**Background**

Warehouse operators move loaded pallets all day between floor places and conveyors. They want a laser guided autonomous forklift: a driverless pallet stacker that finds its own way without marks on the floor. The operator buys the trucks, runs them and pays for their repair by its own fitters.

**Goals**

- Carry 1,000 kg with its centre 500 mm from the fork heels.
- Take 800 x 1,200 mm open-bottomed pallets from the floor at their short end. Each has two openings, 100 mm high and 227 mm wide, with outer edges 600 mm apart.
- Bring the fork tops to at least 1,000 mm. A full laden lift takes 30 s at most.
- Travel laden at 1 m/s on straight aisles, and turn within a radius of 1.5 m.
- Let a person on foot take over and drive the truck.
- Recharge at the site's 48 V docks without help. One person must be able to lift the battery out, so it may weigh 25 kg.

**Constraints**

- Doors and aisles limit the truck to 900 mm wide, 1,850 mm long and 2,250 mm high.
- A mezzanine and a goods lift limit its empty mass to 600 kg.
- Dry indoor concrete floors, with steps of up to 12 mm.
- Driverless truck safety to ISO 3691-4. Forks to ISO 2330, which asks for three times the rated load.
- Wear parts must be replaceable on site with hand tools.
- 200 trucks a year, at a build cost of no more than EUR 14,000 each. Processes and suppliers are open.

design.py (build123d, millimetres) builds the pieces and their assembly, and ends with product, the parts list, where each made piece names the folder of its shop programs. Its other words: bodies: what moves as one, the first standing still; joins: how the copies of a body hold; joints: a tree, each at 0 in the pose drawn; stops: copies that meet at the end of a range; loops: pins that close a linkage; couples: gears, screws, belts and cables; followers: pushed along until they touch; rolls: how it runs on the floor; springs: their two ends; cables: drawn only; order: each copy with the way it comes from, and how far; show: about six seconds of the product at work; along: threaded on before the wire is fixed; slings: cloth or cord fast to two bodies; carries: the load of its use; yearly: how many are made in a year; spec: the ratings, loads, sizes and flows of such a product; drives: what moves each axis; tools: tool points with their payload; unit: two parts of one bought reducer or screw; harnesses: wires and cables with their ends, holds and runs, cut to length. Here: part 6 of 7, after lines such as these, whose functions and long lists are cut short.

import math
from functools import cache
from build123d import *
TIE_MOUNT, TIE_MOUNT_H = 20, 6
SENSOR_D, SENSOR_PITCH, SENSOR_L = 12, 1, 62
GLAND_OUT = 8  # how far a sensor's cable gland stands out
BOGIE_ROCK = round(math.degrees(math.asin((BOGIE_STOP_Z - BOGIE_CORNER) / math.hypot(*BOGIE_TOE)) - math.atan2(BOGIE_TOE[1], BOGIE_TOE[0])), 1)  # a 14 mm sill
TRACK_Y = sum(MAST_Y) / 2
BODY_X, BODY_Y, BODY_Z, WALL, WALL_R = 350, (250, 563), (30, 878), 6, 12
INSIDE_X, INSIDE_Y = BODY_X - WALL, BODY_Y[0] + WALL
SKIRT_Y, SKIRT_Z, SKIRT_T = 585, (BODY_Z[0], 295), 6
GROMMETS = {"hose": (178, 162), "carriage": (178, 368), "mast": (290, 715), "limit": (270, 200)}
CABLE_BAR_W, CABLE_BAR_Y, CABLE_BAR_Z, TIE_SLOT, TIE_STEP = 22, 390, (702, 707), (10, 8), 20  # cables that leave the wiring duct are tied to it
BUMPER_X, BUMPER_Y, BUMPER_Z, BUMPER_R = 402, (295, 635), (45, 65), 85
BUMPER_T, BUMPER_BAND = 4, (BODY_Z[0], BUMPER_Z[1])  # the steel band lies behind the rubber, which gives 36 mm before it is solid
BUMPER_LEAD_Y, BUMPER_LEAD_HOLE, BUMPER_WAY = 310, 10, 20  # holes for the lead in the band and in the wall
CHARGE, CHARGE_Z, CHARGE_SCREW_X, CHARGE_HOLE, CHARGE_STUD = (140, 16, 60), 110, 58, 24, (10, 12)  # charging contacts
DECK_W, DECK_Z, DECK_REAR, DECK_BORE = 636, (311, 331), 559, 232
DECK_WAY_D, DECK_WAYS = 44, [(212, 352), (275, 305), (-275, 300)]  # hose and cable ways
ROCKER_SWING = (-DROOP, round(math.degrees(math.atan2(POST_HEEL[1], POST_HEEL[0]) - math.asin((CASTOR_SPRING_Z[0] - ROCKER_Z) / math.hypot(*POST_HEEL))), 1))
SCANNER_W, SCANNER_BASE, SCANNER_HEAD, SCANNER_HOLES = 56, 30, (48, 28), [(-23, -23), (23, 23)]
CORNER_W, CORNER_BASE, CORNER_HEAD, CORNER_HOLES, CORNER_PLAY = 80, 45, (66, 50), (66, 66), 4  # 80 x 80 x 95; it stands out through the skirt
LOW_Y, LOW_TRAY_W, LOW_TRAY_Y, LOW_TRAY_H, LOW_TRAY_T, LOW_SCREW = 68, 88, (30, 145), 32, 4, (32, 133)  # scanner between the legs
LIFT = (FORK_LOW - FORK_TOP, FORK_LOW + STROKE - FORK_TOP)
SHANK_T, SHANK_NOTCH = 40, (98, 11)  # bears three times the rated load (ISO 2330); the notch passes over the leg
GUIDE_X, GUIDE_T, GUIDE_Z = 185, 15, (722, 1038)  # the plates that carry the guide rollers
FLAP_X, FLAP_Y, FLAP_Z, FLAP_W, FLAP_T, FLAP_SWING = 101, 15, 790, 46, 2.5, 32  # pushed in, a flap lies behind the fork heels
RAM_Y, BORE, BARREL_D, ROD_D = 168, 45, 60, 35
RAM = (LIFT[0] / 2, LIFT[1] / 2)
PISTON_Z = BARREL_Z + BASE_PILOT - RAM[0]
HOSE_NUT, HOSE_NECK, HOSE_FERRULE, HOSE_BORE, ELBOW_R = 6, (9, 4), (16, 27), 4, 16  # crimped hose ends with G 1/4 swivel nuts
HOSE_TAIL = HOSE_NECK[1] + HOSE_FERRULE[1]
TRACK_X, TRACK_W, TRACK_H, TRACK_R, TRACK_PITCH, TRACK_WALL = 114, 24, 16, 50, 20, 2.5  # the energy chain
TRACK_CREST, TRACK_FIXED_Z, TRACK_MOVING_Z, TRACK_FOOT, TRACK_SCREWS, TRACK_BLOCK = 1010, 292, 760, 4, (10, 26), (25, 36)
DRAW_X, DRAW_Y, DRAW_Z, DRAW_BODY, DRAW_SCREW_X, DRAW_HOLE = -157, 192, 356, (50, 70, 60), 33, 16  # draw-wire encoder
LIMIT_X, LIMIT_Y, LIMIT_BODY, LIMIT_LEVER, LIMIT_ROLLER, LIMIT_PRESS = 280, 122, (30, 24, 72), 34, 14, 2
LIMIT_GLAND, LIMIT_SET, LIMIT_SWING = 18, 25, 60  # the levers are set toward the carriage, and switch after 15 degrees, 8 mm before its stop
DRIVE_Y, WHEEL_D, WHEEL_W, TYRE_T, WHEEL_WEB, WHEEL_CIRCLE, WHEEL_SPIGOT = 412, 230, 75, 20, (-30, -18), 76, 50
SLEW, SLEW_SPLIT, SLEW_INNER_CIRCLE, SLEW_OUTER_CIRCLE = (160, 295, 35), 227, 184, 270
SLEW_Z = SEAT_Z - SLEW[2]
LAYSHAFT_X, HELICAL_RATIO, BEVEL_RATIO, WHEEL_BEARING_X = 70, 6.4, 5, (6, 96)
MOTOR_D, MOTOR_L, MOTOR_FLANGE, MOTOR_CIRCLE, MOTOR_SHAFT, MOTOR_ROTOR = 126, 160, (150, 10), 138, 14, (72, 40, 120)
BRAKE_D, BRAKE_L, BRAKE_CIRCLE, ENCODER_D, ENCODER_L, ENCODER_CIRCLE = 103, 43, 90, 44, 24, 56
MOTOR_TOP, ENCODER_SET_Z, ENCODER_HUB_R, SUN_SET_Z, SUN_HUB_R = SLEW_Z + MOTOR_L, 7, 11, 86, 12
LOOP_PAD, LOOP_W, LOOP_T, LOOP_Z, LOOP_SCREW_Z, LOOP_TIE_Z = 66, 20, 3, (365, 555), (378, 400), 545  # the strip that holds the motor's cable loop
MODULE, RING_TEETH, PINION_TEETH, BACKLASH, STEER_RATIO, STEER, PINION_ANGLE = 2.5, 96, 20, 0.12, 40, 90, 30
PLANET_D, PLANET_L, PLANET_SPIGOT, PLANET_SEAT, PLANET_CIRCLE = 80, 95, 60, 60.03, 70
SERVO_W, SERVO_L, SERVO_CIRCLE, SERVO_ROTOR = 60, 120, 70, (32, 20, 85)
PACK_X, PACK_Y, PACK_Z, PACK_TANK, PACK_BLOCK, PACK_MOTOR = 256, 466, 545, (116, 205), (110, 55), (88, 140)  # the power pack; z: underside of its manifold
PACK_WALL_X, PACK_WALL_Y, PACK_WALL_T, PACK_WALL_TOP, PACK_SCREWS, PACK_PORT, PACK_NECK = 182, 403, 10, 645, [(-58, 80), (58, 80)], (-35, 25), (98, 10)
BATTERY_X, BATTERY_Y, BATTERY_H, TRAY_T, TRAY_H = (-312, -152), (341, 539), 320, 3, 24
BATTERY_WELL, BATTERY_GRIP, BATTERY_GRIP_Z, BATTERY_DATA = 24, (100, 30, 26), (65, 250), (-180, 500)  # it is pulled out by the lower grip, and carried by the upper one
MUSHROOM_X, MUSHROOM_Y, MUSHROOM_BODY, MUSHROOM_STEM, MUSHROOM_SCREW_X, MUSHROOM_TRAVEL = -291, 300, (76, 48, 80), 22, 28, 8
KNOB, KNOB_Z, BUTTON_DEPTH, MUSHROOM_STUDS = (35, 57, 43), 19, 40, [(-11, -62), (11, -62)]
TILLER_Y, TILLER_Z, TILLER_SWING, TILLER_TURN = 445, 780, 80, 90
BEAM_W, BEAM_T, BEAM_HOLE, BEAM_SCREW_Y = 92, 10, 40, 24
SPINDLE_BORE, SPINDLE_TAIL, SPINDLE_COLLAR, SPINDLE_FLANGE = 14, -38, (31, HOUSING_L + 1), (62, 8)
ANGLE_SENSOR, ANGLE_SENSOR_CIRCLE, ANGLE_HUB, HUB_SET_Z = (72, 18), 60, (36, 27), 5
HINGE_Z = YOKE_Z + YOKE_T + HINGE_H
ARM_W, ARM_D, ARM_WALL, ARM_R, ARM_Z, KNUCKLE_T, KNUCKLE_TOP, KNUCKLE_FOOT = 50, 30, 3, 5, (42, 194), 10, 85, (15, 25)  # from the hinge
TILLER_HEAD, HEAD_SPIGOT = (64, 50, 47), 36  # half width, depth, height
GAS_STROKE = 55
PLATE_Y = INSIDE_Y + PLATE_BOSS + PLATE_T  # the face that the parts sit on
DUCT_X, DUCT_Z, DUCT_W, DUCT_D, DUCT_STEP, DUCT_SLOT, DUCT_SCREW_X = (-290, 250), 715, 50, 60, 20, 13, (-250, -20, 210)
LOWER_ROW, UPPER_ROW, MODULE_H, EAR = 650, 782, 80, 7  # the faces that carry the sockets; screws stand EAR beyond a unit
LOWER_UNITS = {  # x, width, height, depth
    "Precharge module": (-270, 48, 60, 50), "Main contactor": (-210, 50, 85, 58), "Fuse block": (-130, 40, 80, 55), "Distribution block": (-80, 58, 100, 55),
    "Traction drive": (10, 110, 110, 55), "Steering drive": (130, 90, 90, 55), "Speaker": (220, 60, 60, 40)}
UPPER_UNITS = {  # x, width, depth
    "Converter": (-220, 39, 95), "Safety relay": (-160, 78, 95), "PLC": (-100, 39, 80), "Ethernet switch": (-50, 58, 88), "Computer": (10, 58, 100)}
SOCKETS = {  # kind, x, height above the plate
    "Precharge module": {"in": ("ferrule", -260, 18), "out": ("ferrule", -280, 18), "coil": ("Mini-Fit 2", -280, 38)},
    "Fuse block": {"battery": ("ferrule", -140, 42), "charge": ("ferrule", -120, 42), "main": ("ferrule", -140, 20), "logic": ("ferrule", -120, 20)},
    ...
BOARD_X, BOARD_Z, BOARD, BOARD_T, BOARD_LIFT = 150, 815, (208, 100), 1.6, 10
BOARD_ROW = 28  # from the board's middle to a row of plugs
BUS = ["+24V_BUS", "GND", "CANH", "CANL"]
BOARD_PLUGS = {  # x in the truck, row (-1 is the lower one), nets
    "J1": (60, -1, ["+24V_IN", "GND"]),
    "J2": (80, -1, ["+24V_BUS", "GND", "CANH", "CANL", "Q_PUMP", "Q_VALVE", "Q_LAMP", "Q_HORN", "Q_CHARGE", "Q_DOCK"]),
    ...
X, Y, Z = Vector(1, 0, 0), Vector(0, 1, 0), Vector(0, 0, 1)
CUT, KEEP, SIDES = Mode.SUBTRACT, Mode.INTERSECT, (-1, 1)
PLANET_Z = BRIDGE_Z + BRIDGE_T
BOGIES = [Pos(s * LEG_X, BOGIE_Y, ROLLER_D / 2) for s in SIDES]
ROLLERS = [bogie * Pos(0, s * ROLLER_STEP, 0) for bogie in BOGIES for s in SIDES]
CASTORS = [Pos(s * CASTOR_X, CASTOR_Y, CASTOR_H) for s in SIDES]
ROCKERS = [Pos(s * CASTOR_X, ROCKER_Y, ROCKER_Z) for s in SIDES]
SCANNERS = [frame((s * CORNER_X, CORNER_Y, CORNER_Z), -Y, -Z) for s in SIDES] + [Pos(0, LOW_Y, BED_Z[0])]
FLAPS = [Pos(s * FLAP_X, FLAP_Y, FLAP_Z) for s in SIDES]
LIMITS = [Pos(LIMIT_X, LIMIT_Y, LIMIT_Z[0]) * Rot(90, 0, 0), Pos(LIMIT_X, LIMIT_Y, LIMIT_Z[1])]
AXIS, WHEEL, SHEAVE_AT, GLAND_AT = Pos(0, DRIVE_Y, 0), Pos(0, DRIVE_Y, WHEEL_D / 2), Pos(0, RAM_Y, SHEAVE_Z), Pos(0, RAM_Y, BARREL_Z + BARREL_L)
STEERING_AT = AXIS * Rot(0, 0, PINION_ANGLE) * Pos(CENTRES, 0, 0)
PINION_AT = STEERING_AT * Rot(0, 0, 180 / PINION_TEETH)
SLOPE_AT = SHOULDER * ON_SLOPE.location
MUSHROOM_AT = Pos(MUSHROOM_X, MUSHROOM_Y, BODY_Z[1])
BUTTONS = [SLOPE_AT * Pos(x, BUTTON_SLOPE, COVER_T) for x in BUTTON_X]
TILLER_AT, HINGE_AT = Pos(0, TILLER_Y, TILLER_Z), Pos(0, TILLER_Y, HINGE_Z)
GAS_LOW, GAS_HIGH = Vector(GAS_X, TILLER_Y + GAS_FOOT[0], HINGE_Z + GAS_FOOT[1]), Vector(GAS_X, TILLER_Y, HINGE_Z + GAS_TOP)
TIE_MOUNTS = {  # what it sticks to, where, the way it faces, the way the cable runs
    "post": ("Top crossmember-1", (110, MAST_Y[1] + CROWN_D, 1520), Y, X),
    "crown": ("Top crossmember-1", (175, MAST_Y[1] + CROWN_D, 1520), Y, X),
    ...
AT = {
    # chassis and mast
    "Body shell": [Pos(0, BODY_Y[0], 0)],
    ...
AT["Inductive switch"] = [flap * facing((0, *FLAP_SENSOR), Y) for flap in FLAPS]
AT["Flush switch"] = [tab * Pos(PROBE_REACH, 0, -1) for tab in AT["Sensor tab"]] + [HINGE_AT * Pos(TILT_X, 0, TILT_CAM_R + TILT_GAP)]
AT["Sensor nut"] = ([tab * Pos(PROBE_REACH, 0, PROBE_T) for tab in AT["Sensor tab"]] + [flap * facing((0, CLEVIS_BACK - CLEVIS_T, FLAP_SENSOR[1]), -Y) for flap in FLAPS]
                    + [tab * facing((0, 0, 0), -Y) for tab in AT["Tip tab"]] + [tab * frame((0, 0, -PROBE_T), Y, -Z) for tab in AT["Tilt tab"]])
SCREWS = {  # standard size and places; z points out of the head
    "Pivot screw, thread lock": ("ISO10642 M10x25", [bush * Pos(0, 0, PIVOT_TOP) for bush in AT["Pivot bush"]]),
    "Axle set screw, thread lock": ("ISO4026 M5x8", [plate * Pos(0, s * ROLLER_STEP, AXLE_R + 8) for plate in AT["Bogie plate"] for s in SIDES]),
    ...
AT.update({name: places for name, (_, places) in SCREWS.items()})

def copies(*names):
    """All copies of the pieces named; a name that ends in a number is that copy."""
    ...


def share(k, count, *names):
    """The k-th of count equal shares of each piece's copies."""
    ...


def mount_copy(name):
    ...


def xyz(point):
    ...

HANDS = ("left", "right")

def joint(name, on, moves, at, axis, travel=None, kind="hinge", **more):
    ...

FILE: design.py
JOINTS = [
    joint("steering", "chassis", "drive unit", (0, DRIVE_Y, SLEW_Z + SLEW[2] / 2), Z, (-STEER, STEER)),
    joint("traction", "drive unit", "drive wheel", WHEEL, X),
    joint("ram", "chassis", "ram", (0, RAM_Y, PISTON_Z), Z, RAM, "slide"),
    joint("lift", "chassis", "carriage", (0, TRACK_Y, sum(GUIDE_Z) / 2), Z, LIFT, "slide"),
    joint("tiller swivel", "chassis", "tiller yoke", TILLER_AT, Z, (-TILLER_TURN, TILLER_TURN), holds_by=["Friction ring-1", "Tiller spindle-1"]),
    joint("tiller", "tiller yoke", "tiller", HINGE_AT, -X, (0, TILLER_SWING), holds_by="hand"),  # the hand only holds it down; the gas spring raises it and keeps it on its stop
    joint("gas spring eye", "tiller yoke", "gas spring rod", GAS_LOW, -X),
    joint("gas spring", "gas spring rod", "gas spring tube", GAS_LOW, (GAS_HIGH - GAS_LOW).normalized(), (-GAS_STROKE, 0), "slide"),
    joint("layshaft", "drive unit", "layshaft", (LAYSHAFT_X, DRIVE_Y, WHEEL_D), Z),
    joint("traction rotor", "drive unit", "traction rotor", (0, DRIVE_Y, SLEW_Z + MOTOR_L / 2), Z),
    joint("steering pinion", "chassis", "steering pinion", AT["Steering gearbox case"][0], Z),
    joint("steering rotor", "chassis", "steering rotor", AT["Steering rotor"][0], Z),
    joint("sheave", "ram", "sheave", SHEAVE_AT, X),
    joint("stop button", "chassis", "stop button", MUSHROOM_AT, -Z, (0, MUSHROOM_TRAVEL), "slide", holds_by=["Stop switch-1", "Stop plunger-1"]),
    # A spring inside each limit switch returns its lever, and isn't drawn
    joint("lower limit", "chassis", "lower limit", LIMITS[0], X, (0, LIMIT_SWING)),
    joint("upper limit", "chassis", "upper limit", LIMITS[1], -X, (0, LIMIT_SWING)),
    *[joint(f"{hand} bogie", "chassis", f"{hand} bogie", at, X, (-BOGIE_ROCK, BOGIE_ROCK), holds_by="load") for hand, at in zip(HANDS, BOGIES)],  # it rocks freely, and the floor sets its angle
    *[joint(f"load roller {k + 1}", f"{HANDS[k // 2]} bogie", f"load roller {k + 1}", at, X) for k, at in enumerate(ROLLERS)],
    *[joint(f"guide roller {k + 1}", "carriage", f"guide roller {k + 1}", at, X) for k, at in enumerate(AT["Guide bearing inner ring"])],
    *[joint(f"{hand} rocker", "chassis", f"{hand} rocker", at, X, ROCKER_SWING) for hand, at in zip(HANDS, ROCKERS)],
    *[joint(f"{hand} castor", f"{hand} rocker", f"{hand} castor", at, Z) for hand, at in zip(HANDS, CASTORS)],
    *[joint(f"{hand} castor wheel", f"{hand} castor", f"{hand} castor wheel", at, X) for hand, at in zip(HANDS, AT["Castor wheel"])],
    *[joint(f"{hand} flap", "carriage", f"{hand} flap", at, X, (0, FLAP_SWING), holds_by="load") for hand, at in zip(HANDS, FLAPS)],
]


def joined(how, names, other):
    """Joins the copies of each piece named to those of the other piece, shared out evenly."""
    others = copies(other)
    return [[copy, others[k * len(others) // len(copies(name))], how] for name in names for k, copy in enumerate(copies(name))]


JOINS = [  # welds are MIG fillets, and TIG on sheet under 3 mm
    *joined("weld", ["Cylinder bed", "Deck", "Deck ledge", "Rocker ear", "Scanner bracket", "Cover lug", "Plate boss", "Cable bar", "Pump wall", "Mast tie", "Fixed anchor", "Bulkhead rib", "Chain block"], "Body shell"),
    *joined("weld", ["Deck ledge", "Spring post", "Pump wall", "Battery tray"], "Deck"),
    *joined("weld", ["Leg"], "Cylinder bed"),
    *joined("weld", ["Left nose cheek", "Right nose cheek"], "Leg"),
    *[[stop, f"{HANDS[k % 2].title()} nose cheek-{k // 2 + 1}", "weld"] for k, stop in enumerate(copies("Bogie stop"))],
    *joined("weld", ["Left nose cheek", "Right nose cheek"], "Nose bar"),
    *joined("weld", ["Leg-1", "Mast tie-1", "Mast tie-2", "Top crossmember", "Crossmember lug-1"], "Left upright"),
    *joined("weld", ["Leg-2", "Mast tie-3", "Mast tie-4", "Top crossmember", "Crossmember lug-2", "Switch plate", "Display standoff"], "Right upright"),
    *joined("weld", ["Crossmember lug"], "Top crossmember"),
    *joined("weld", ["Display bracket"], "Display standoff"),
    *joined("weld", ["Side plate", "Roller plate", "Carriage anchor"], "Lower bar"),
    *joined("weld", ["Side plate", "Roller plate", "Centre lug", "Carriage eye"], "Upper bar"),
    *joined("weld", ["Roller stub-1", "Roller stub-3", "Wire arm"], "Roller plate-1"),
    *joined("weld", ["Roller stub-2", "Roller stub-4"], "Roller plate-2"),
    *joined("weld", ["Fork blade", "Fork rib", "Fork sleeve", "Heel pad"], "Fork shank"),
    *joined("weld", ["Fork rib", "Fork splice", "Fork nose", "Tip tab"], "Fork blade"),
    *joined("weld", ["Camera housing", "Pallet stop"], "Camera plate"),
    *joined("weld", ["Flap hub"], "Pallet flap"),
    *joined("weld", ["Flap ear"], "Flap bracket"),
    *joined("weld", ["Cylinder barrel"], "Cylinder base"),
    *joined("weld", ["Crosshead cheek"], "Crosshead block"),
    *joined("weld", ["Post foot", "Platform"], "Lidar post"),
    *joined("weld", ["Levelling ear"], "Platform"),
    *joined("weld", ["Yoke ear", "Yoke stop", "Tilt cam"], "Yoke base"),
    *joined("weld", ["Tiller knuckle", "Spring boss", "Tilt tab"], "Tiller arm"),
    *joined("press", ["Rocker bush"], "Castor rocker"),
    *joined("press", ["Load bearing outer ring"], "Load roller"),
    *joined("press", ["Guide bearing outer ring"], "Guide roller"),
    *joined("press", ["Thrust button"], "Roller stub"),
    *joined("press", ["Sheave bearing outer ring"], "Sheave"),
    *joined("press", ["Tiller bearing outer ring-1", "Swivel stop pin"], "Tiller housing"),
    # The nuts are clinched: the sheet flows into their knurl and undercut
    *joined("press", share(0, 4, "Clinch nut"), "Rear cover"),
    *joined("press", share(1, 4, "Clinch nut"), "Lidar mount"),
    *joined("press", share(1, 2, "Clinch nut"), "Top cover"),
    # The cable bushes grip by their ribs, which are drawn as a plain fit
    *joined("press", ["Deck cable bush"], "Deck"),
    *joined("press", ["Post cable bush"], "Post foot"),
    *joined("press", ["Bumper cable bush"], "Body shell"),
    *joined("press", ["Rod wiper"], "Cylinder gland"),
    *joined("press", ["Input pinion", "Brake disc"], "Traction rotor"),  # both sit on keys of the motor shaft, and the disc slides on a splined hub
    *[[f"Stop buffer-{k}", f"Spacer-{k}", "press"] for k in (1, 2)],
    *joined("press", ["Tiller bearing inner ring-2"], "Tiller spindle"),
    *joined("press", ["Oil tank"], "Power pack"),  # the pack comes with its tank on an O-ring, under a band clamp
    *joined("press", ["Plus contact", "Minus contact"], "Charging block"),  # the block comes with its contacts moulded in
    *joined("snap", UPPER_UNITS, "DIN rail"),
    *joined("snap", ["Stub circlip"], "Roller stub"),  # each ring grips the bottom of its groove
    *[[f"Split pin-{k}", f"Lift chain {name} end-1", "linked"] for k, name in enumerate(("fixed", "carriage"), 1)],
    *joined("glue", ["Bumper edge"], "Bumper plate"),
    *joined("glue", ["Panel screen"], "Touch panel"),
    *joined("glue", ["Lamp lens"], "Warning lamp"),
    *joined("rests", ["Battery"], "Battery tray"),
    *[[mount, on, "glue"] for mount, (on, *_) in zip(copies("Tie mount"), TIE_MOUNTS.values())],
]


def first(*names):
    return {"put": copies(*names)}


def put(way, travel, *names):
    return {"put": copies(*names), "from": xyz(way), "travel": travel}


def led(path, *names):
    return {"put": copies(*names), "path": [xyz(move) for move in path]}


def axial(*names, travel=None, sense=1):
    """Steps for copies that come in along their own z, one for each direction."""
    steps = {}
    for copy in copies(*names):
        name, number = copy.rsplit("-", 1)
        way = Plane(AT[name][int(number) - 1]).z_dir * sense
        steps.setdefault((name, *xyz(way)), put(way, travel or int(SCREWS[name][0].split("x")[1]) + 5))["put"].append(copy)
    return list(steps.values())


def group(name, *steps):
    return {"group": name, "steps": list(steps)}


def bearing(use, number, way, travel):
    return put(way, travel, f"{use} bearing inner ring-{number}", f"{use} bearing outer ring-{number}")


def mount_steps(*on):
    return [put(out, 25, mount) for mount, (carrier, _, out, _) in zip(copies("Tie mount"), TIE_MOUNTS.values()) if carrier in on]


def bogie_steps(k):
    rollers = (2 * k + 1, 2 * k + 2)
    return [*[group(f"roller {n}", first(f"Load roller-{n}"), bearing("Load", 2 * n - 1, -X, 20), bearing("Load", 2 * n, X, 20), put(X, 90, f"Roller axle-{n}"), *axial(*share(n - 1, 4, "Axle shim"), travel=15)) for n in rollers],
            group(f"bogie {k + 1}", first(f"Bogie plate-{rollers[0]}"), *[put(X, 20, f"@roller {n}") for n in rollers], put(X, 20, f"Bogie plate-{rollers[1]}"), *axial(*share(k, 2, "Axle set screw, thread lock"))),
            put(-Z, 80, f"@bogie {k + 1}"), *axial(*share(k, 3, "Pivot bush"), travel=15), *axial(*share(k, 3, "Pivot screw, thread lock"))]


def castor_steps(k):
    n = k + 1
    return [group(f"rocker {n}", first(f"Castor rocker-{n}"), *axial(*share(k, 2, "Rocker bush"), travel=20), put(Z, 20, f"Castor spring-{n}")),
            put(-Z, 290, f"@rocker {n}"), *axial(*copies("Rocker pin")[k::2], travel=100), *axial(*copies("Rocker nut")[k::2], travel=20),
            *[put(-Z, 130, shim) for shim in share(k, 2, "Castor shim")[::-1]], put(-Z, 130, *share(k, 2, "Castor plate", "Castor fork", "Castor wheel")), *axial(*share(k, 2, "Castor screw, thread lock"))]


def fork_steps(n):
    return [group(f"fork {n}", first(f"Fork blade-{n}"), put(-Z, 70, *share(n - 1, 2, "Fork rib", "Fork splice")), put(-Y, 20, f"Fork nose-{n}"), put(Y, 30, f"Fork shank-{n}"), put(Z, 30, f"Fork sleeve-{n}"), put(Y, 30, f"Heel pad-{n}"),
                  put(-Z, 60, f"Tip tab-{n}"), *axial(f"Tip sensor-{n}", f"Sensor nut-{n + 4}", travel=40), *mount_steps(f"Fork blade-{n}", f"Fork shank-{n}")),
            put(-Y, 80, f"@fork {n}")]


def anchor_steps(n):
    return [put(-Z, 40, f"Anchor lock nut-{n + 2}"), put(-Z, 30, f"Anchor nut-{n}"), *axial(f"Split pin-{n}", travel=35)]


def flap_steps(n):
    return [group(f"flap bracket {n}", first(f"Flap bracket-{n}"), put(-Y, 20, *share(n - 1, 2, "Flap ear")), *axial(f"Seat screw, thread lock-{2 * n}"), put(Y, SENSOR_L, f"Inductive switch-{n}"),
                  put(-Y, SENSOR_L, f"Sensor nut-{n + 2}")),
            put(-Y, 30, f"@flap bracket {n}"), *axial(*share(n - 1, 2, "Flap bracket screw, thread lock")),
            group(f"flap {n}", first(f"Pallet flap-{n}"), put(-Z, 20, f"Flap hub-{n}"), *axial(f"Seat screw, thread lock-{2 * n - 1}")),
            put(-Y, 60, f"@flap {n}"), *axial(f"Flap pin-{n}", f"Flap nut-{n}", travel=50), put(-Y, 40, f"Flap spring-{n}")]


SLOPE_UP = Plane(SLOPE_AT).z_dir
ORDER = [
    # the deck is milled with pump wall and tray on it; then chassis and mast are welded in a fixture and coated; tie mounts and bushes follow
    group("deck", first("Deck"), put(Z, 30, "Pump wall", "Battery tray")),
    first("Body shell"), put(Y, 320, "Deck ledge"), put(Y, 340, "@deck"), put(-Z, 300, "Spring post"), put(Y, 30, "Rocker ear"), put(Y, 80, "Scanner bracket"),
    put(Y, 20, "Plate boss", "Bulkhead rib"), put(Y, 200, "Cable bar"), put(X, 30, *copies("Cover lug")[:-2:2]), put(-X, 30, *copies("Cover lug")[1:-2:2]),
    put(-Y, 30, "Cylinder bed", "Mast tie", "Fixed anchor", *copies("Cover lug")[-2:], "Chain block"), put(-Y, 120, "Leg"),
    put(-X, 20, "Left nose cheek"), put(X, 20, "Right nose cheek"), put(-Y, 20, "Nose bar"), put(Z, 20, "Bogie stop"), put(-Y, 60, "Left upright", "Right upright"), put(Y, 30, "Top crossmember", "Display standoff"),
    put(Z, 70, "Crossmember lug"), put(X, 30, "Switch plate"), put(Y, 20, "Display bracket"), *mount_steps("Body shell-1", "Top crossmember-1", "Cylinder bed-1", "Deck-1"),
    *axial("Deck cable bush", "Bumper cable bush", travel=20), put(-Z, 280, "Charge contactor"), *axial("Contactor screw, thread lock", travel=280),
    # running gear
    *bogie_steps(0), *bogie_steps(1), *castor_steps(0), *castor_steps(1),
    *[put(Y, 100, *share(k, 2, "Safety scanner", "Safety scanner window")) for k in range(2)], *axial("Safety scanner screw", travel=220),
    put(-Z, 20, "Scanner tray"), *axial("Tray screw, thread lock"), put(Z, 40, "Obstacle scanner", "Scanner window"), *axial("Scanner screw"),
    # drive and steering
    led([-Z * 40, Y * 12, -Z * 260], "Slewing outer ring", "Slewing inner ring"), *axial("Deck screw"),
    group("drive unit", first("Drive gearbox case", "Wheel shaft", "Hub taper bearing", "Crown taper bearing", "Wheel shaft seal", "Layshaft", "Input pinion"),
          put(-X, 160, "Drive wheel centre", "Drive tyre"), *axial("Wheel screw, thread lock"), put(Z, 30, "Traction motor housing", "Traction stator", "Traction rotor"), *axial("Motor screw"),
          put(Z, 70, "Brake body", "Brake disc"), *axial("Brake screw"), put(Z, 30, "Traction encoder", "Traction encoder disc"), *axial("Encoder screw"), *axial("Encoder set screw, thread lock", travel=25)),
    put(-Z, 520, "@drive unit"), led([Z * 215, Y * 320], "Ring gear"), *axial("Ring gear screw"), led([Z * 215, Y * 320], "Stop lug"), *axial("Lug screw"), put(Y * 1 + Z * 2, 25, "Loop strip"), *axial("Loop screw, thread lock"),
    put(Z, 50, "Bridge post", *copies("Spacer")[:2]), put(-Z, 20, *share(0, 2, "Bridge nut")), put(Z, 20, "Stop buffer"), put(Z, 20, "Sensor tab"), *axial("Stop post screw"),
    put(Z, 20, *copies("Flush switch")[:2]), put(Z, SENSOR_L, *copies("Sensor nut")[:2]),
    group("steering drive", first("Steering bridge"), put(Z, 50, "Steering gearbox case", "Steering gearbox output", "Steering gearbox sun"), *axial("Gearbox screw"),
          put(Plane(PINION_AT).x_dir, 10, "Pinion key"), put(-Z, 30, "Pinion"), put(-Z, 10, "Pinion washer"), *axial("Pinion screw, thread lock"),
          put(Z, 30, "Steering motor housing", "Steering stator", "Steering rotor"), *axial("Servo screw"), *axial("Sun set screw, thread lock", travel=35), *mount_steps("Steering motor housing-1")),
    led([Z * 70, Y * 200], "@steering drive"), put(Z, 20, *share(1, 2, "Bridge nut")),
    # cylinder and sheave
    put(-Y, 15, "Grommet"), put(-Y, 30, "Height encoder"), *axial("Height encoder screw, thread lock"),
    group("chain fixed end", first("Lift chain fixed end"), put(-Z, 70, "Anchor lock nut-1")), led([Z * 65, -Y * 300], "@chain fixed end"), *anchor_steps(1),
    group("ram", first("Piston"), put(-Z, 20, "Piston seal"), put(Z, 30, "Piston guide ring"), put(Z, 30, "Piston rod")),
    group("gland", first("Cylinder gland"), put(-Z, 15, "Gland O-ring"), put(Z, 15, "Rod wiper")),
    group("cylinder", first("Cylinder base"), put(Z, 20, "Cylinder barrel"), put(Z, 340, "@ram"), put(Z, 420, "@gland")),
    led([Z * 70, -Y * 300], "@cylinder"), put(-Z, 10, "Base washer"), *axial("Base screw"), put(Z, 440, "Cylinder stay"), *axial("Stay screw, thread lock"), put(X, 10, "Valve seal-1"), put(X, 20, "Burst valve"),
    group("sheave", first("Sheave"), bearing("Sheave", 1, -X, 25), bearing("Sheave", 2, X, 25)),
    group("crosshead", first("Crosshead block"), put(Y, 70, "Crosshead cheek"), put(Y, 100, "@sheave"), put(Y, 100, "Sheave shim"), put(-X, 75, "Sheave pin"), put(X, 10, "Pin circlip-1"),
          put(Z, 40, "Spacer-3"), *axial("Guard screw"), put(X, 20, "Guard nut")),
    # display, carriage and forks
    group("display", first("Display box"), put(Y, 70, "Touch panel", "Panel screen"), *axial("Panel screw"), put(Z, 15, "Aerial")), put(Y, 40, "@display"), *axial("Display screw"),
    group("camera", first("Camera plate"), put(-Y, 20, "Camera housing", "Pallet stop"), put(Y, 70, "Pallet camera", "Camera window"), *axial("Camera screw")),
    group("carriage", first("Lower bar"), put(Y, 20, "Roller plate", "Carriage anchor"), put(-Y, 20, "Upper bar"), put(-Y, 120, "Side plate", "Centre lug"), put(Z, 20, "Carriage eye"), put(X, 20, "Wire arm"),
          *axial("Roller stub", travel=20),
          *[step for n in range(1, 5) for step in (group(f"guide roller {n}", first(f"Guide roller-{n}"), bearing("Guide", n, X * (-1) ** n, 25)), put(X * (-1) ** n, 30, f"@guide roller {n}"))],
          *axial("Stub circlip", "Button shim", "Thrust button", travel=15), put(-Y, 80, "@camera"), *axial("Camera plate screw, thread lock"), *flap_steps(1), *flap_steps(2), *mount_steps("Lower bar-1", "Camera plate-1")),
    put(Z, 950, "@carriage"), put(X, 20, "Stop dog-1"), put(-X, 20, "Stop dog-2"), *axial("Dog screw, thread lock"), put(Z, 40, "@crosshead"), *axial("Crosshead set screw, thread lock"),
    *fork_steps(1), *fork_steps(2), put(-X, 670, "Cross shaft"), *axial("Shaft circlip", travel=10), *axial("Sleeve set screw, thread lock"),
    group("chain carriage end", first("Lift chain carriage end"), put(-Z, 70, "Anchor lock nut-2")), led([Z * 65, -X * 80, Z * 400], "@chain carriage end"), *anchor_steps(2),
    {"put": copies("Energy chain", "Energy chain fixed end", "Energy chain moving end"), "in_place": "threaded"}, *axial("Chain end screw"),
    *[put(X, 40, f"Limit switch-{n}", f"Limit lever-{n}") for n in (1, 2)], *axial("Limit switch screw"),
    group("cover strip", first("Cover strip"), *mount_steps("Cover strip-1")), put(X, 20, "@cover strip"), *axial("Strip screw"),
    # post and lidar
    group("lidar", first("Lidar mount"), *axial(*share(1, 4, "Clinch nut"), travel=10), put(Z, 20, "Navigation lidar", "Lidar window"), *axial("Lidar screw, thread lock")),
    group("post", first("Post foot"), put(Z, 20, "Lidar post"), put(Z, 60, "Platform"), put(Z, 20, "Levelling ear"), put(-Y, 10, "Slot grommet"), put(-Z, 15, "Post cable bush"),
          put(Y, 40, "Warning lamp", "Lamp lens"), put(Y, 20, *share(0, 2, "Ear washer")), *axial("Lamp screw"),
          put(Z, 30, "@lidar"), put(Z, 30, *share(1, 2, "Ear washer")), *axial("Levelling screw, thread lock")),
    put(Z, 30, "@post"), *axial("Post screw, thread lock"),
    # electrics, power pack, skirt and bumper
    group("electrical plate", first("Electrical plate"), put(Y, 20, "Wiring duct", "DIN rail", "Board standoff", *LOWER_UNITS), *axial("Unit screw"), put(Y, 20, *UPPER_UNITS), put(Y, 20, "Interface board"), *axial("Board screw")),
    led([Y * 5, Z * 200, Y * 330], "@electrical plate"), *axial("Plate screw", travel=320), put(X, 20, "Battery rail"), *axial("Rail screw"),
    group("power pack", first("Power pack", "Oil tank"), put(-Y, 10, "Valve seal-2"), put(-Y, 20, "Port adapter")), put(Y, 200, "@power pack"), *axial("Pack screw, thread lock"),
    put(X, 15, "Hose end"), led([-Y * 11, Z * 400], "Hose elbow"),
    put(Y, 30, "Rear skirt"), *axial("Skirt screw"), put(Y, 20, "Charging block", "Plus contact", "Minus contact"), *axial("Charging block screw"),
    put(-Z, 40, "Bumper plate"), *axial("Bumper screw, thread lock"), put(Y, 320, "Bumper edge"),
    # tiller and covers; the body is wired while it is open, and the battery goes in when every terminal is tight
    group("tiller spindle", first("Tiller spindle"), bearing("Tiller", 2, -Z, 110)),
    group("tiller bearing", first("Tiller housing"), *axial("Swivel stop pin", travel=15), bearing("Tiller", 1, -Z, 20), put(Z, 20, "Wave washer"), put(Z, 20, "Friction ring"), put(Z, 140, "@tiller spindle"),
          put(-Z, 40, "Pin circlip-2"), put(-Z, 40, "Tiller beam"), *axial("Housing screw"), put(-Z, 30, "Tiller encoder", "Tiller encoder hub"), *axial("Tiller encoder screw", "Hub set screw, thread lock")),
    put(Z, 150, "@tiller bearing"), *axial("Beam screw"),
    group("top cover", first("Top cover"), put(-SLOPE_UP, 10, *share(1, 2, "Clinch nut")),
          put(-Z, 50, "Stop switch", "Stop plunger"), *axial("Stop switch screw"), put(Z, 30, "Emergency stop button"), put(SLOPE_UP, 50, "Key switch", "Reset button"), put(-SLOPE_UP, 45, "Panel nut")),
    put(Z, 120, "@top cover"), *axial("Top cover screw"),
    group("yoke", first("Yoke base"), put(Z, 20, "Yoke ear", "Tilt cam"), put(-Z, 15, "Yoke stop")), put(Z, 30, "@yoke"), *axial("Yoke screw"),
    group("tiller", first("Tiller arm"), put(-X, 20, "Tiller knuckle-1"), put(X, 20, "Tiller knuckle-2", "Spring boss"), put(-Z, 100, "Tilt tab"),
          put(-Z, 140, "Flush switch-3"), put(-Z, 100, "Sensor nut-7"), put(Z, 45, "Tiller head", "Belly button"), *axial("Head screw")),
    put(Z, 60, "@tiller"), *axial(*share(2, 3, "Pivot bush"), travel=15), *axial(*share(2, 3, "Pivot screw, thread lock")), put(X, 30, "Gas spring tube", "Gas spring rod"), put(X, 25, "Eye pin"),
    put(Y, 240, "Battery"), put(Y, 40, "Battery latch"), *axial("Latch screw"),
    group("rear cover", first("Rear cover"), put(-Y, 10, *share(0, 4, "Clinch nut"))), put(Y, 40, "@rear cover"), *axial("Rear cover screw"), put(Y, 20, "Battery hatch"), *axial("Hatch screw"),
    put(SLOPE_UP, 15, "Service lid"), *axial("Lid screw"),
]

# ---- Wiring
# 48 V: battery, 30 Ah > fuse block (main 40 A, charge 30 A, logic 7.5 A) > stop switch > main contactor > distribution block
#   > traction drive (30 A; 4 mm2 to the motor), steering drive (15 A; 1.5 mm2 to the motor), pump motor (30 A; its own contactor).
#   The precharge module (5 A way) bridges the main contactor: it fills the drives' capacitors with 1.1 A at most, and the contactor closes a second later.
#   Charging block > charge contactor > fuse block: the contacts are dead until the PLC closes it at the dock, and the battery reports charge and current on CAN.
# 24 V, 8 A: converter, switched by the key > computer, Ethernet switch (PoE to the camera) and interface board, whose blade fuses feed three rails:
#   bus 3 A (PLC, drives' logic, brake, height and tiller encoders, tiller head, battery port), sensors 3 A (safety relay, scanners, lidar, touch panel, limit, pallet,
#   tip and tilt switches), coils 3 A (pump and charge contactors, lowering valve, lamp, speaker; the board's low-side switches).
# Each drive reads its motor's absolute encoder; the steering drive also reads both end switches. Drives, PLC, encoders, tiller, battery and computer meet on the board's CAN hub.
# The stop button itself breaks the 48 V of the drives and the pump. Its contacts, the scanners, the bumper, the tilt, belly and tip switches, the key's mode and the reset button go to the
#   safety relay. A stop takes both drives' STO lines low, and opens the brake's only supply (+24V_RELEASE) and that of the lowering valve and pump contactor (+24V_LIFT).
#   The brake falls in and the load stands, whatever PLC, drives and board do; the logic stays on. Only the stop button, the bumper or a fault opens the main contactor too.
# The relay passes the scanners' warning fields to the computer on Ethernet: the drive slows the truck at the outer one and halts it at the inner one, short of the protective field.
# The relay picks the field set by speed, direction, steering angle, mode and the PLC's docking request: body first fast and slow, turning left and right, forks first, pallet, charger, manual.
#   It allows 1 m/s only body first, behind the two safety scanners, within 10 degrees of straight ahead. In every other set the wheel creeps at 0.2 m/s at most, from which the laden truck stops within 35 mm.
#   The turning fields reach 1 m out from the leading flank, but the wedge that the side wall shades stays open toward the forks, and needs the added scanners; the forks travel lifted clear of the front scanner.
ON_PLATE, OPEN_BODY, COVER_ON, BATTERY_IN = "Board screw-1", "Hose elbow-1", "Top cover screw-3", "Latch screw-1"  # the steps after which wires are laid


def end(on, by, at, out, row=X, **more):
    return {"on": copies(on)[0], "by": by, "at": xyz(at), "out": xyz(out), "row": xyz(row), **more}


def socket(unit_name, port):
    kind, x, height = SOCKETS[unit_name][port]
    z, out = (LOWER_ROW, Z) if unit_name in LOWER_UNITS else (UPPER_ROW, -Z)
    return end(unit_name, kind, (x, PLATE_Y + height, z), out, **{"pitch": 5} if kind == "ferrule" else {"keyed": "coding pin and numbered sleeve"})


def board_plug(reference):
    return {"board": "Interface board-1", "ref": reference, "keyed": "numbered sleeve, and a lead that reaches only its own socket"}


def drop(plug, lane):
    """The corners from a socket on the electrical plate through the duct's slot to a lane, counted from the duct's middle."""
    if "board" not in plug:
        return [(*plug["at"][:2], DUCT_Z + lane)]
    x, row, _ = BOARD_PLUGS[plug["ref"]]
    y = PLATE_Y + (54 if row > 0 else 42)
    return [(x, y, BOARD_Z + row * BOARD_ROW), (x, y, DUCT_Z + lane)]


def rise(plug, lane):
    return drop(plug, lane)[::-1]


def tie(on, at, along):
    return {"tie": copies(on)[0], "at": xyz(at), "along": xyz(along)}


def mount(name, aside=0, radius=3):
    _, at, out, along = TIE_MOUNTS[name]
    return tie(mount_copy(name), Vector(*at) + out * (TIE_MOUNT_H + radius) + out.cross(along) * aside, along)


def bar(x, radius=3):
    """A tie on top of the cable bar, or under it if radius is negative."""
    return tie("Cable bar", (x, CABLE_BAR_Y, CABLE_BAR_Z[radius > 0] + radius), Y)


def breakout(at, along):
    return {"at": xyz(at), "along": xyz(along)}


def harness(name, ends, *routes, wires=(), cables=(), braided=(), after=OPEN_BODY):
    """A route lists ends by name, holds, and corners. A stretch is dressed by hand, unless a number gives it a free length."""
    holds, runs = [], []
    for route in routes:
        stations = [k for k, item in enumerate(route) if isinstance(item, (str, dict))]
        holds += [route[k] for k in stations if isinstance(route[k], dict) and route[k] not in holds]
        for a, b in zip(stations, stations[1:]):
            start, finish = (item if isinstance(item, str) else f"h{holds.index(item) + 1}" for item in (route[a], route[b]))
            points = [xyz(item) for item in route[a + 1:b] if isinstance(item, tuple)]
            length = next((item for item in route[a + 1:b] if isinstance(item, int)), 0)
            run = {"via": [start, length, *points, finish], **({"chain": True} if length == TRACK_LENGTH else {} if length else {"dressed": True})}
            way = points + [item["at"] for item in (route[a], route[b]) if isinstance(item, dict)]
            ducted = [min(max(x, DUCT_X[0]), DUCT_X[1]) for x, y, z in way if abs(y - DUCT_Y) < DUCT_D / 2 and abs(z - DUCT_Z) < DUCT_W / 2]
            if not length and ducted and max(ducted) - min(ducted) > 170:
                run["in"] = "Wiring duct-1"
            if route[a] in braided and route[b] in braided:
                run["cover"] = "braid"
            runs.append(run)
    return {"name": name, "after": after, "ends": ends, "holds": {f"h{k}": hold for k, hold in enumerate(holds, 1)}, "runs": runs, "wires": list(wires), "cables": list(cables)}


def cable(kind, diameter, start, finish, nets, amps=0.1, first_pin=1, pins=range(1, 13), to_pins=None):
    colours = ["brown", "blue", "black", "white", "grey", "pink", "violet", "orange", "red", "green", "yellow", "grey-pink"]
    cores = [[net, str(pins[k]), str(to_pins[k] if to_pins else k + first_pin), colours[k], amps] for k, net in enumerate(nets)]
    return {"kind": kind, "d": diameter, "from": start, "to": finish, **({"cores": cores} if cores else {})}


def singles(nets, gauge, amps, start="a", finish="b", first_pin=1):
    def colour(net):
        return "red" if net.startswith("+") else "black" if net in ("GND", "0V") else {"CANH": "yellow", "CANL": "green"}.get(net, "blue")

    return [[net, f"{start}.{k + 1}", f"{finish}.{k + first_pin}", f"{gauge} {colour(net)}", amps] for k, net in enumerate(nets)]


def link(name, a, b, lane, **contents):
    """Between two sockets on the electrical plate."""
    return harness(name, {"a": a, "b": b}, ["a", *drop(a, lane), *rise(b, lane), "b"], after=ON_PLATE, **contents)


def lead(name, a, way, b, lane, kind, diameter, nets, amps=0.1, after=OPEN_BODY, **pinout):
    """A unit's own cable, led to a socket on the electrical plate."""
    return harness(name, {"a": a, "b": b}, ["a", *way, *rise(b, lane), "b"], cables=[cable(kind, diameter, "a", "b", nets, amps, **pinout)], after=after)


def riser(side, aside, lane, radius=3):
    """Up through the deck, along the bulkhead, and into the open end of the duct."""
    x, y = DECK_WAYS[1 if side > 0 else 2]
    low, high = (mount(f"{HANDS[side > 0]} {level}", aside, radius) for level in ("riser", "head"))
    u, v, _ = low["at"]
    foot = mount("right foot", aside, radius)
    below = [(*foot["at"][:2], GROMMETS["limit"][1]), foot, (*foot["at"][:2], DECK_Z[0] - 50), (x + aside, y, DECK_Z[0] - 12)] if side > 0 else [(x + aside, y, DECK_Z[0] - 60)]
    return [*below, (x + aside, y, DECK_Z[1] + 20), (u, v, DECK_Z[1] + 80), low, high, (u, v, DUCT_Z - 50), (u, DUCT_Y + aside, DUCT_Z + lane)]


DUCT_Y, BAR_TOP = PLATE_Y + DUCT_D / 2, CABLE_BAR_Z[1]
TRACK_LENGTH = round(2 * TRACK_CREST - TRACK_FIXED_Z - TRACK_MOVING_Z + math.pi * TRACK_R) + TRACK_BLOCK[1]
SUPPLY, PHASES, POSITION, CAT6 = ["+24V_IN", "GND"], ["U", "V", "W"], ["+5V", "GND", "CLOCK+", "CLOCK-", "DATA+", "DATA-"], 5
SCANNER_NETS, TORQUE_OFF = ["+24V_SAFE", "GND", "STOP", "WARN", "FAULT", "FIELD_A1", "FIELD_B1", "FIELD_C1"], ["STO1", "STO2", "GND"]
CORNER_NETS = ["+24V_SAFE", "GND", *[f"{line}{k}" for line in ("OSSD", "WARN", "FIELD_A", "FIELD_B", "FIELD_C") for k in (1, 2)]]
TIP_NETS, M8_PINS = [BOARD_PLUGS["J7"][2][k:k + 3] for k in (6, 9)], (1, 3, 4)
M8_BUS_PINS = (1, 3, 2, 4)  # CANopen on M8, CiA 303-1: plus on 1, minus on 3, CAN high on 2, CAN low on 4
J = {k: board_plug(f"J{k}") for k in range(1, len(BOARD_PLUGS) + 1)}
PRECHARGE, FUSE, CONTACTOR, BLOCK, TRACTION, STEERING, SPEAKER, CONVERTER, SAFETY, PLC, NETWORK, COMPUTER = ({port: socket(name, port) for port in ports} for name, ports in SOCKETS.items())

def power_harnesses():
    battery_x, plug_y, stud_y = -240, BATTERY_Y[0] + 90, MUSHROOM_Y + MUSHROOM_BODY[1] / 2
    studs = [end("Stop switch", "ring M6", (MUSHROOM_X + u, stud_y, BODY_Z[1] + v), -Z, Y) for u, v in MUSHROOM_STUDS]
    battery_tie, charge_tie, climb = bar(battery_x, 6), mount("charge", radius=4.5), riser(-1, 0, 0, 4.5)
    lane_x, _, lane_z = charge_tie["at"]
    relay = {port: end("Charge contactor", kind, AT["Charge contactor"][0] * Pos(x - LOWER_UNITS["Main contactor"][0], height, 0), X, Y)
             for port, (kind, x, height) in SOCKETS["Main contactor"].items() if port != "tap"}
    under = breakout((-215, *climb[0][1:]), X)
    pack_y, pump_x, coil_x = PACK_WALL_Y + 9, PACK_X - 12, PACK_X + 12
    valve, coils = (PACK_X + 22, PACK_Y + 74, PACK_Z + PACK_BLOCK[1] / 2 + 18), bar(300)
    return [
        harness("Battery lead", {"a": end("Battery", "SB50", (battery_x, plug_y, DECK_Z[1] + TRAY_T + BATTERY_H - BATTERY_WELL), Z, after=BATTERY_IN), "plus": FUSE["battery"], "minus": BLOCK["minus"]},
                ["a", (battery_x, plug_y, BAR_TOP + 6), battery_tie],
                *[[battery_tie, (battery_x, 360, BAR_TOP + 6), *rise(plug, 0), name] for name, plug in (("plus", FUSE["battery"]), ("minus", BLOCK["minus"]))],
                wires=[["+48V_BATTERY", "a.1", "plus.1", "10 mm2 silicone red", 30], ["0V", "a.2", "minus.1", "10 mm2 silicone black", 30]]),
        # The rings are bolted to the stop switch on the bench; the ferrules are clamped once the cover is on, before the battery goes in
        harness("Stop feed", {"a": {**FUSE["main"], "after": COVER_ON}, "b": studs[1]}, ["a", *drop(FUSE["main"], 2), (studs[1]["at"][0], stud_y + 4, DUCT_Z + 2), "b"],
                wires=singles(["+48V_FUSED"], "10 mm2 silicone", 30), after="Stop switch screw-1"),
        harness("Stop return", {"a": studs[0], "b": {**CONTACTOR["in"], "after": COVER_ON}}, ["a", (studs[0]["at"][0], stud_y + 4, DUCT_Z - 12), *rise(CONTACTOR["in"], -12), "b"],
                wires=singles(["+48V_STOP"], "10 mm2 silicone", 30), after="Stop switch screw-1"),
        link("Main link", CONTACTOR["out"], BLOCK["plus"], -12, wires=singles(["+48V"], "10 mm2 silicone", 30)),
        link("Precharge feed", CONTACTOR["tap"], PRECHARGE["in"], -12, wires=singles(["+48V_STOP"], "10 mm2 silicone", 1.1)),
        link("Precharge link", PRECHARGE["out"], BLOCK["precharge"], -4, wires=singles(["+48V"], "1 mm2", 1.1)),
        link("Traction supply", BLOCK["traction"], TRACTION["supply"], -16, wires=singles(["+48V", "0V"], "6 mm2", 22)),
        link("Steering supply", BLOCK["steering"], STEERING["supply"], -8, wires=singles(["+48V", "0V"], "2.5 mm2", 10)),
        harness("Pump supply", {"a": end("Power pack", "ferrule", (pump_x, pack_y, BAR_TOP + 4.5), -Y, pitch=5), "b": BLOCK["pump"]},
                ["a", (pump_x, DUCT_Y + 22, BAR_TOP + 4.5), *rise(BLOCK["pump"], -16), "b"], wires=singles(["+48V", "0V"], "6 mm2", 22)),
        harness("Charge lead", {"a": end("Charging block", "lead", (0, SKIRT_Y, CHARGE_Z), -Y), **relay, "plus": FUSE["charge"], "minus": BLOCK["charge"], "board": J[17]},
                ["a", (0, SKIRT_Y - 24, CHARGE_Z), (lane_x, SKIRT_Y - 24, CHARGE_Z), (lane_x, SKIRT_Y - 24, lane_z), charge_tie, (lane_x, 440, lane_z), (lane_x, 400, climb[0][2]), (lane_x, *climb[0][1:]), under, *climb[:-2]],
                [charge_tie, (lane_x, 440, lane_z), (lane_x, *relay["in"]["at"][1:]), "in"],
                *[[port, (lane_x - 8, *relay[port]["at"][1:]), (lane_x - 8, *climb[0][1:]), under] for port in ("out", "coil")],
                *[[*climb[-3:], *rise(plug, 0), name] for name, plug in (("plus", FUSE["charge"]), ("minus", BLOCK["charge"]), ("board", J[17]))],
                wires=[["+48V_DOCK", "a.1", "in.1", "6 mm2 silicone red", 25], ["+48V_CHARGE", "out.1", "plus.1", "6 mm2 silicone red", 25], ["0V", "a.2", "minus.1", "6 mm2 silicone black", 25],
                       *singles(BOARD_PLUGS["J17"][2], "AWG22", 0.4, "coil", "board")], after="Charging block screw-1"),
        lead("Battery data", end("Battery", "M8 4", (*BATTERY_DATA, DECK_Z[1] + TRAY_T + BATTERY_H), Z, exit=xyz(-Y), after=BATTERY_IN),
             [(BATTERY_DATA[0], 418, BAR_TOP + 3), bar(BATTERY_DATA[0]), (BATTERY_DATA[0], DUCT_Y + 20, BAR_TOP + 3)], J[16], -5, "4x0.34 twisted pair CAN cable", 4.8, BUS, pins=M8_BUS_PINS),
        harness("Logic supply", {"a": CONVERTER["in"], "plus": FUSE["logic"], "minus": BLOCK["logic"]},
                *[["a", *drop(CONVERTER["in"], 10), *rise(plug, 10), name] for name, plug in (("plus", FUSE["logic"]), ("minus", BLOCK["logic"]))],
                wires=[["+48V_LOGIC", "a.1", "plus.1", "1 mm2 red", 3.5], ["0V", "a.2", "minus.1", "1 mm2 black", 3.5]], after=ON_PLATE),
        harness("24 V supply", {"b": CONVERTER["out"], "board": J[1], "switch": NETWORK["supply"], "computer": COMPUTER["supply"]},
                *[["b", *drop(CONVERTER["out"], lane), *rise(plug, lane), name] for name, plug, lane in (("board", J[1], 4), ("switch", NETWORK["supply"], 14), ("computer", COMPUTER["supply"], 9))],
                wires=singles(SUPPLY, "0.75 mm2", 4.3, "board") + singles(SUPPLY, "0.75 mm2", 0.6, "switch", first_pin=3) + singles(SUPPLY, "0.75 mm2", 1.1, "computer", first_pin=5), after=ON_PLATE),
        harness("Lift control", {"pump": end("Power pack", "lead", (coil_x, pack_y, BAR_TOP + 14), -Y), "valve": end("Power pack", "lead", valve, Z), "b": J[4]},
                ["valve", (*valve[:2], BAR_TOP + 3), (316, 500, BAR_TOP + 3), (316, 430, BAR_TOP + 3), (300, 410, BAR_TOP + 3), coils, (300, DUCT_Y + 12, BAR_TOP + 3), *rise(J[4], -5), "b"],
                ["pump", (coil_x, DUCT_Y + 12, BAR_TOP + 14), *rise(J[4], 6), "b"],
                cables=[cable("2x0.34 cable", 4, "pump", "b", BOARD_PLUGS["J4"][2][:2], 0.4), cable("2x0.34 cable", 4, "valve", "b", BOARD_PLUGS["J4"][2][2:], 0.8, 3)]),
    ]


def cabinet_links():
    return [
        harness("Contactor coil", {"b": SAFETY["contactor"], "main": CONTACTOR["coil"], "precharge": PRECHARGE["coil"]},
                *[["b", *drop(SAFETY["contactor"], lane), *rise(plug, lane), name] for name, plug, lane in (("main", CONTACTOR["coil"], 2), ("precharge", PRECHARGE["coil"], 12))],
                wires=singles(["+24V_MAIN", "GND", "MIRROR1", "MIRROR2"], "AWG20", 0.4, "main") + singles(["+24V_PRECHARGE", "GND"], "AWG20", 0.1, "precharge", first_pin=5), after=ON_PLATE),
        link("Safety supply", SAFETY["supply"], J[6], 18, wires=singles(BOARD_PLUGS["J6"][2], "AWG22", 1.4)),
        harness("Safe stop", {"b": SAFETY["drives"], "traction": TRACTION["safe"], "steering": STEERING["safe"]},
                *[["b", *drop(SAFETY["drives"], lane), *rise(plug, lane), name] for name, plug, lane in (("traction", TRACTION["safe"], -6), ("steering", STEERING["safe"], -12))],
                wires=singles(TORQUE_OFF + ["+24V_RELEASE", "SPEED_A", "SPEED_B"], "AWG22", 1, "traction") + singles(TORQUE_OFF, "AWG22", 0.1, "steering", first_pin=7), after=ON_PLATE),
        link("PLC outputs", PLC["outputs"], J[2], 16, wires=singles(BOARD_PLUGS["J2"][2], "AWG22", 0.2)),
        link("PLC inputs", PLC["inputs"], J[3], 12, wires=singles(BOARD_PLUGS["J3"][2], "AWG22", 0.01)),
        link("Speaker lead", SPEAKER["in"], J[5], -18, wires=singles(BOARD_PLUGS["J5"][2], "AWG22", 0.2)),
        link("Computer bus", COMPUTER["bus"], J[10], 0, cables=[cable("3x0.25 twisted pair CAN cable", 4.5, "a", "b", BOARD_PLUGS["J10"][2])]),
        link("Traction bus", TRACTION["bus"], J[11], -2, cables=[cable("4x0.34 twisted pair CAN cable", 4.8, "a", "b", BUS, 0.2)]),
        link("Steering bus", STEERING["bus"], J[15], -2, cables=[cable("4x0.34 twisted pair CAN cable", 4.8, "a", "b", BUS)]),
        link("Computer network", COMPUTER["lan"], NETWORK["computer"], -4, cables=[cable("Cat6", CAT6, "a", "b", [])]),
        link("Safety network", SAFETY["lan"], NETWORK["safety"], 12, cables=[cable("Cat6", CAT6, "a", "b", [])]),
        link("Steering angle", STEERING["angle"], SAFETY["angle"], 4, cables=[cable("4x0.14 screened twisted pair cable", 4.4, "a", "b", POSITION[2:])]),
    ]


def drive_harnesses():
    """The traction motor's cables twist in a free bow between the strip on the motor and the cable bar."""
    strip_y, lid, bar_z = DRIVE_Y + LOOP_PAD - 7, MOTOR_TOP + BRAKE_L, CABLE_BAR_Z[0] - 7
    strip, anchor, fork = tie("Loop strip", (0, strip_y, LOOP_TIE_Z), Z), tie("Cable bar", (-110, CABLE_BAR_Y + CABLE_BAR_W / 2 + 7, CABLE_BAR_Z[0]), X), breakout((-40, DUCT_Y + 18, DUCT_Z - 13), X)
    x, y, _ = xyz(STEERING_AT)
    cap_z, sensors = PLANET_Z + PLANET_L + SERVO_L, [xyz(place * Pos(0, 0, SENSOR_L)) for place in AT["Flush switch"][:2]]
    beside = mount("steering")
    switch = ["+24V_LIMIT", "GND", "END"]
    return [
        harness("Traction motor", {"motor": end("Traction motor housing", "lead", (0, strip_y, MOTOR_TOP), Z), "brake": end("Brake body", "lead", (14, DRIVE_Y + 42, lid), Z),
                                   "encoder": end("Traction encoder", "lead", (0, DRIVE_Y + ENCODER_D / 2, lid + 19), Y), "phases": TRACTION["motor"], "release": TRACTION["brake"], "position": TRACTION["encoder"]},
                ["motor", strip], ["brake", strip], ["encoder", 68, (0, strip_y, lid + 19), strip], [strip, 292, (0, strip_y - 20, bar_z), anchor, 248, (-168, 385, bar_z - 6), (-168, 345, bar_z), (-120, *fork["at"][1:]), fork],
                [fork, *rise(TRACTION["motor"], -10), "phases"], [fork, *rise(TRACTION["brake"], -10), "release"], [fork, 121, (25, DUCT_Y, DUCT_Z - 10), "position"],
                wires=singles(PHASES, "4 mm2 silicone flex", 20, "motor", "phases") + singles(["+24V_BRAKE", "GND"], "0.5 mm2 flex", 1, "brake", "release"),
                cables=[cable("6x0.14 screened robot cable", 4.8, "encoder", "position", POSITION)], braided=[strip, anchor, fork]),
        lead("Steering motor", end("Steering motor housing", "lead", (x - 10, y, cap_z), Z), [185, (x - 10, y - 22, BAR_TOP - 22), bar(120, 4), 122], STEERING["motor"], -4, "3x1.5 cable", 7, PHASES, 10),
        lead("Steering encoder", end("Steering motor housing", "lead", (x + 10, y, cap_z), Z), [(x + 10, y, BAR_TOP + 3), bar(140)], STEERING["encoder"], -5, "6x0.14 screened cable", 4.8, POSITION),
        lead("Left steering switch", end("Flush switch-1", "lead", sensors[0], Z),
             [(*sensors[0][:2], 470), (*beside["at"][:2], 470), beside, (*beside["at"][:2], BAR_TOP + 3), (100, 440, BAR_TOP + 3), bar(100), (100, DUCT_Y + 15, BAR_TOP + 3)],
             STEERING["left"], -5, "3x0.25 cable", 4, switch),
        lead("Right steering switch", end("Flush switch-2", "lead", sensors[1], Z), [(*sensors[1][:2], 480), (80, DUCT_Y - 5, 520), (80, DUCT_Y - 5, DUCT_Z - 16)], STEERING["right"], -16, "3x0.25 cable", 4, switch),
    ]


def over_beam(back, aside=0):
    """From a panel switch's back, forward over the tiller beam."""
    return [(back[0] + aside, y, TILLER_Z + 6) for y in (back[1] - 6, TILLER_Y - BEAM_W / 2 - 14)]


def sensor_leads():
    glands = [xyz(place * Pos(CORNER_W / 2 + GLAND_OUT, 0, CORNER_BASE / 2)) for place in SCANNERS[:2]] + [xyz(SCANNERS[2] * Pos(SCANNER_W / 2 + GLAND_OUT, 0, SCANNER_BASE / 2))]
    walls, bed, (way_x, way_z) = [mount(f"{hand} wall") for hand in HANDS], mount("bed"), GROMMETS["limit"]
    bumper_z, limit = sum(BUMPER_Z) / 2, xyz(LIMITS[0] * Pos(-LIMIT_BODY[0] / 2, 0, -LIMIT_BODY[2] - LIMIT_GLAND))
    backs = [xyz(button * Pos(0, 0, -BUTTON_DEPTH)) for button in BUTTONS]
    stop, sensor_z = (-260, MUSHROOM_Y, BODY_Z[1] - MUSHROOM_BODY[2]), TILLER_Z - BEAM_T - ANGLE_SENSOR[1] / 2
    behind, mode = mount("upright"), SAFETY["mode"]["at"]
    _, wall_y, wall_z = behind["at"]
    return [
        *[lead(f"{hand.title()} scanner", end(f"Safety scanner-{k + 1}", "lead", glands[k], -Y),
               [(glands[k][0], 485, glands[k][2]), (walls[k]["at"][0], 445, glands[k][2]), walls[k], (walls[k]["at"][0], 365, glands[k][2]), *riser(s, 7, 8)],
               SAFETY[hand], 8, "10x0.14 cable with a 2x0.25 supply pair", 6, CORNER_NETS, 0.25) for k, (s, hand) in enumerate(zip(SIDES, HANDS))],
        lead("Front scanner", end("Obstacle scanner", "lead", glands[2], X, Y),
             [(bed["at"][0], LOW_Y, glands[2][2]), (bed["at"][0], 125, bed["at"][2]), bed, (bed["at"][0], wall_y, bed["at"][2]), (190, wall_y, wall_z), behind,
              (way_x + 5, wall_y, wall_z), (way_x + 5, 228, way_z), (way_x + 5, 300, way_z), *riser(1, 2, 13)],
             SAFETY["front"], 13, "6x0.14 cable with a 2x0.25 supply pair", 5.1, SCANNER_NETS),
        lead("Bumper", end("Bumper edge", "lead", (BODY_X + BUMPER_T, BUMPER_LEAD_Y, bumper_z), -X, Y), [*[(INSIDE_X - 22, BUMPER_LEAD_Y, z) for z in (bumper_z, 160)], *riser(1, -3, 18)],
             SAFETY["bumper"], 18, "2x0.34 cable", 4, ["EDGE1", "EDGE2"], after="Bumper edge-1"),
        lead("Lower limit", end("Limit switch-1", "lead", limit, Y), [(limit[0], 232, limit[2]), (limit[0], 232, way_z), (limit[0], 300, way_z), *riser(1, -7, -12)], J[8], -12, "2x0.34 cable", 4, BOARD_PLUGS["J8"][2]),
        lead("Height encoder", end("Height encoder", "lead", (DRAW_X, INSIDE_Y + GLAND_OUT, DRAW_Z), Y), [(DRAW_X, 300, DRAW_Z), (-325, 280, DRAW_Z), *riser(-1, -7, -8)[2:]], J[13], -8, "4x0.34 twisted pair CAN cable", 4.8, BUS),
        lead("Tiller encoder", end("Tiller encoder", "lead", (0, TILLER_Y - ANGLE_SENSOR[0] / 2, sensor_z), -Y), [(0, 380, sensor_z), (20, DUCT_Y + 22, DUCT_Z + 8)], J[14], 8,
             "4x0.34 twisted pair CAN cable", 4.8, BUS, after="Beam screw-1"),
        lead("Stop contacts", end("Stop switch", "lead", stop, -Z), [(*stop[:2], DUCT_Z + 5)], SAFETY["stop"], 5, "4x0.25 cable", 4.5, ["S11", "S12", "S21", "S22"], after=COVER_ON),
        lead("Key switch", end("Key switch", "lead", (backs[0][0] + 4, *backs[0][1:]), -SLOPE_UP), [*over_beam(backs[0], 4), (backs[0][0] + 4, 378, 765), (-245, 362, DUCT_Z + 14)],
             CONVERTER["key"], 10, "2x0.34 cable", 4, ["REMOTE1", "REMOTE2"], after=COVER_ON),
        lead("Mode switch", end("Key switch", "lead", (backs[0][0] - 4, *backs[0][1:]), -SLOPE_UP), [*over_beam(backs[0], -4), (backs[0][0] - 4, 375, DUCT_Z + 32), (mode[0] - 30, 375, DUCT_Z + 32)],
             SAFETY["mode"], 32, "3x0.25 cable", 4, ["+24V_SAFE", "AUTO", "HAND"], after=COVER_ON),
        lead("Reset button", end("Reset button", "lead", backs[1], -SLOPE_UP), [*over_beam(backs[1]), (backs[1][0], 375, DUCT_Z + 18), (DUCT_X[1] - 20, DUCT_Y + 22, DUCT_Z + 18)],
             SAFETY["reset"], 18, "2x0.34 cable", 4, ["S33", "S34"], after=COVER_ON),
    ]


def tiller_harness():
    """The head's cable and the tilt switch's lead go down the arm, across the hinge and through the hollow spindle."""
    back, nets, under = xyz(AT["Flush switch"][2] * Pos(0, 0, SENSOR_L)), BOARD_PLUGS["J12"][2], bar(20, -5)
    fork = breakout((12, TILLER_Y, HINGE_Z + 70), Z)
    return harness("Tiller head", {"a": end("Tiller head", "lead", (12, TILLER_Y + 5, HINGE_Z + ARM_Z[1] - HEAD_SPIGOT), -Z), "tilt": end("Flush switch-3", "lead", back, Z),
                                   "b": {**J[12], "fitted_in_place": True}},
                   ["a", 90, fork, 354, (0, TILLER_Y, HINGE_Z), (0, TILLER_Y, TILLER_Z), (0, TILLER_Y, TILLER_Z + SPINDLE_TAIL - 25), under, 342, (20, DUCT_Y + 22, DUCT_Z - 10), *rise(J[12], -10), "b"],
                   ["tilt", 110, (-14, TILLER_Y, back[2] + 22), (1, TILLER_Y - 4, back[2] + 37), (17, TILLER_Y - 6, back[2] + 20), fork],
                   cables=[cable("5x0.25 twisted pair robot cable", 5.2, "a", "b", nets[:5]), cable("3x0.25 robot cable", 4, "tilt", "b", nets[5:], first_pin=6)], braided=[fork, under], after="Eye pin-1")


def lift_hose():
    (way_x, way_z), (deck_x, deck_y) = GROMMETS["hose"], DECK_WAYS[0]
    low, high = AT["Hose end"][0] * Pos(0, 0, HOSE_NUT + HOSE_TAIL), AT["Hose elbow"][0] * Pos(ELBOW_R + HOSE_TAIL, 0, HOSE_NUT + ELBOW_R)
    return harness("Lift hose", {"a": end("Burst valve", "fitting", low, X, Y, drawn="Hose end-1"), "b": end("Port adapter", "fitting", high, -Z, drawn="Hose elbow-1")},
                   ["a", 548, (way_x - 24, RAM_Y + 26, way_z - 30), (way_x, BODY_Y[0], way_z), (way_x + 16, deck_y - 32, way_z + 60), (deck_x, deck_y, DECK_Z[1]), "b"],
                   cables=[cable("black hydraulic hose 12x6, EN 857 1SC in the tight-bend grade, 225 bar, least radius 50", 12, "a", "b", [])])


def fork_plug(n, out, **more):
    """The pair of plugs behind a fork's shank, where its lead parts from the carriage's."""
    return end(f"Fork shank-{n}", "M8 3", (TIE_MOUNTS[f"shank {n}"][1][0], SHANK_T + 8, 812), out, **more)
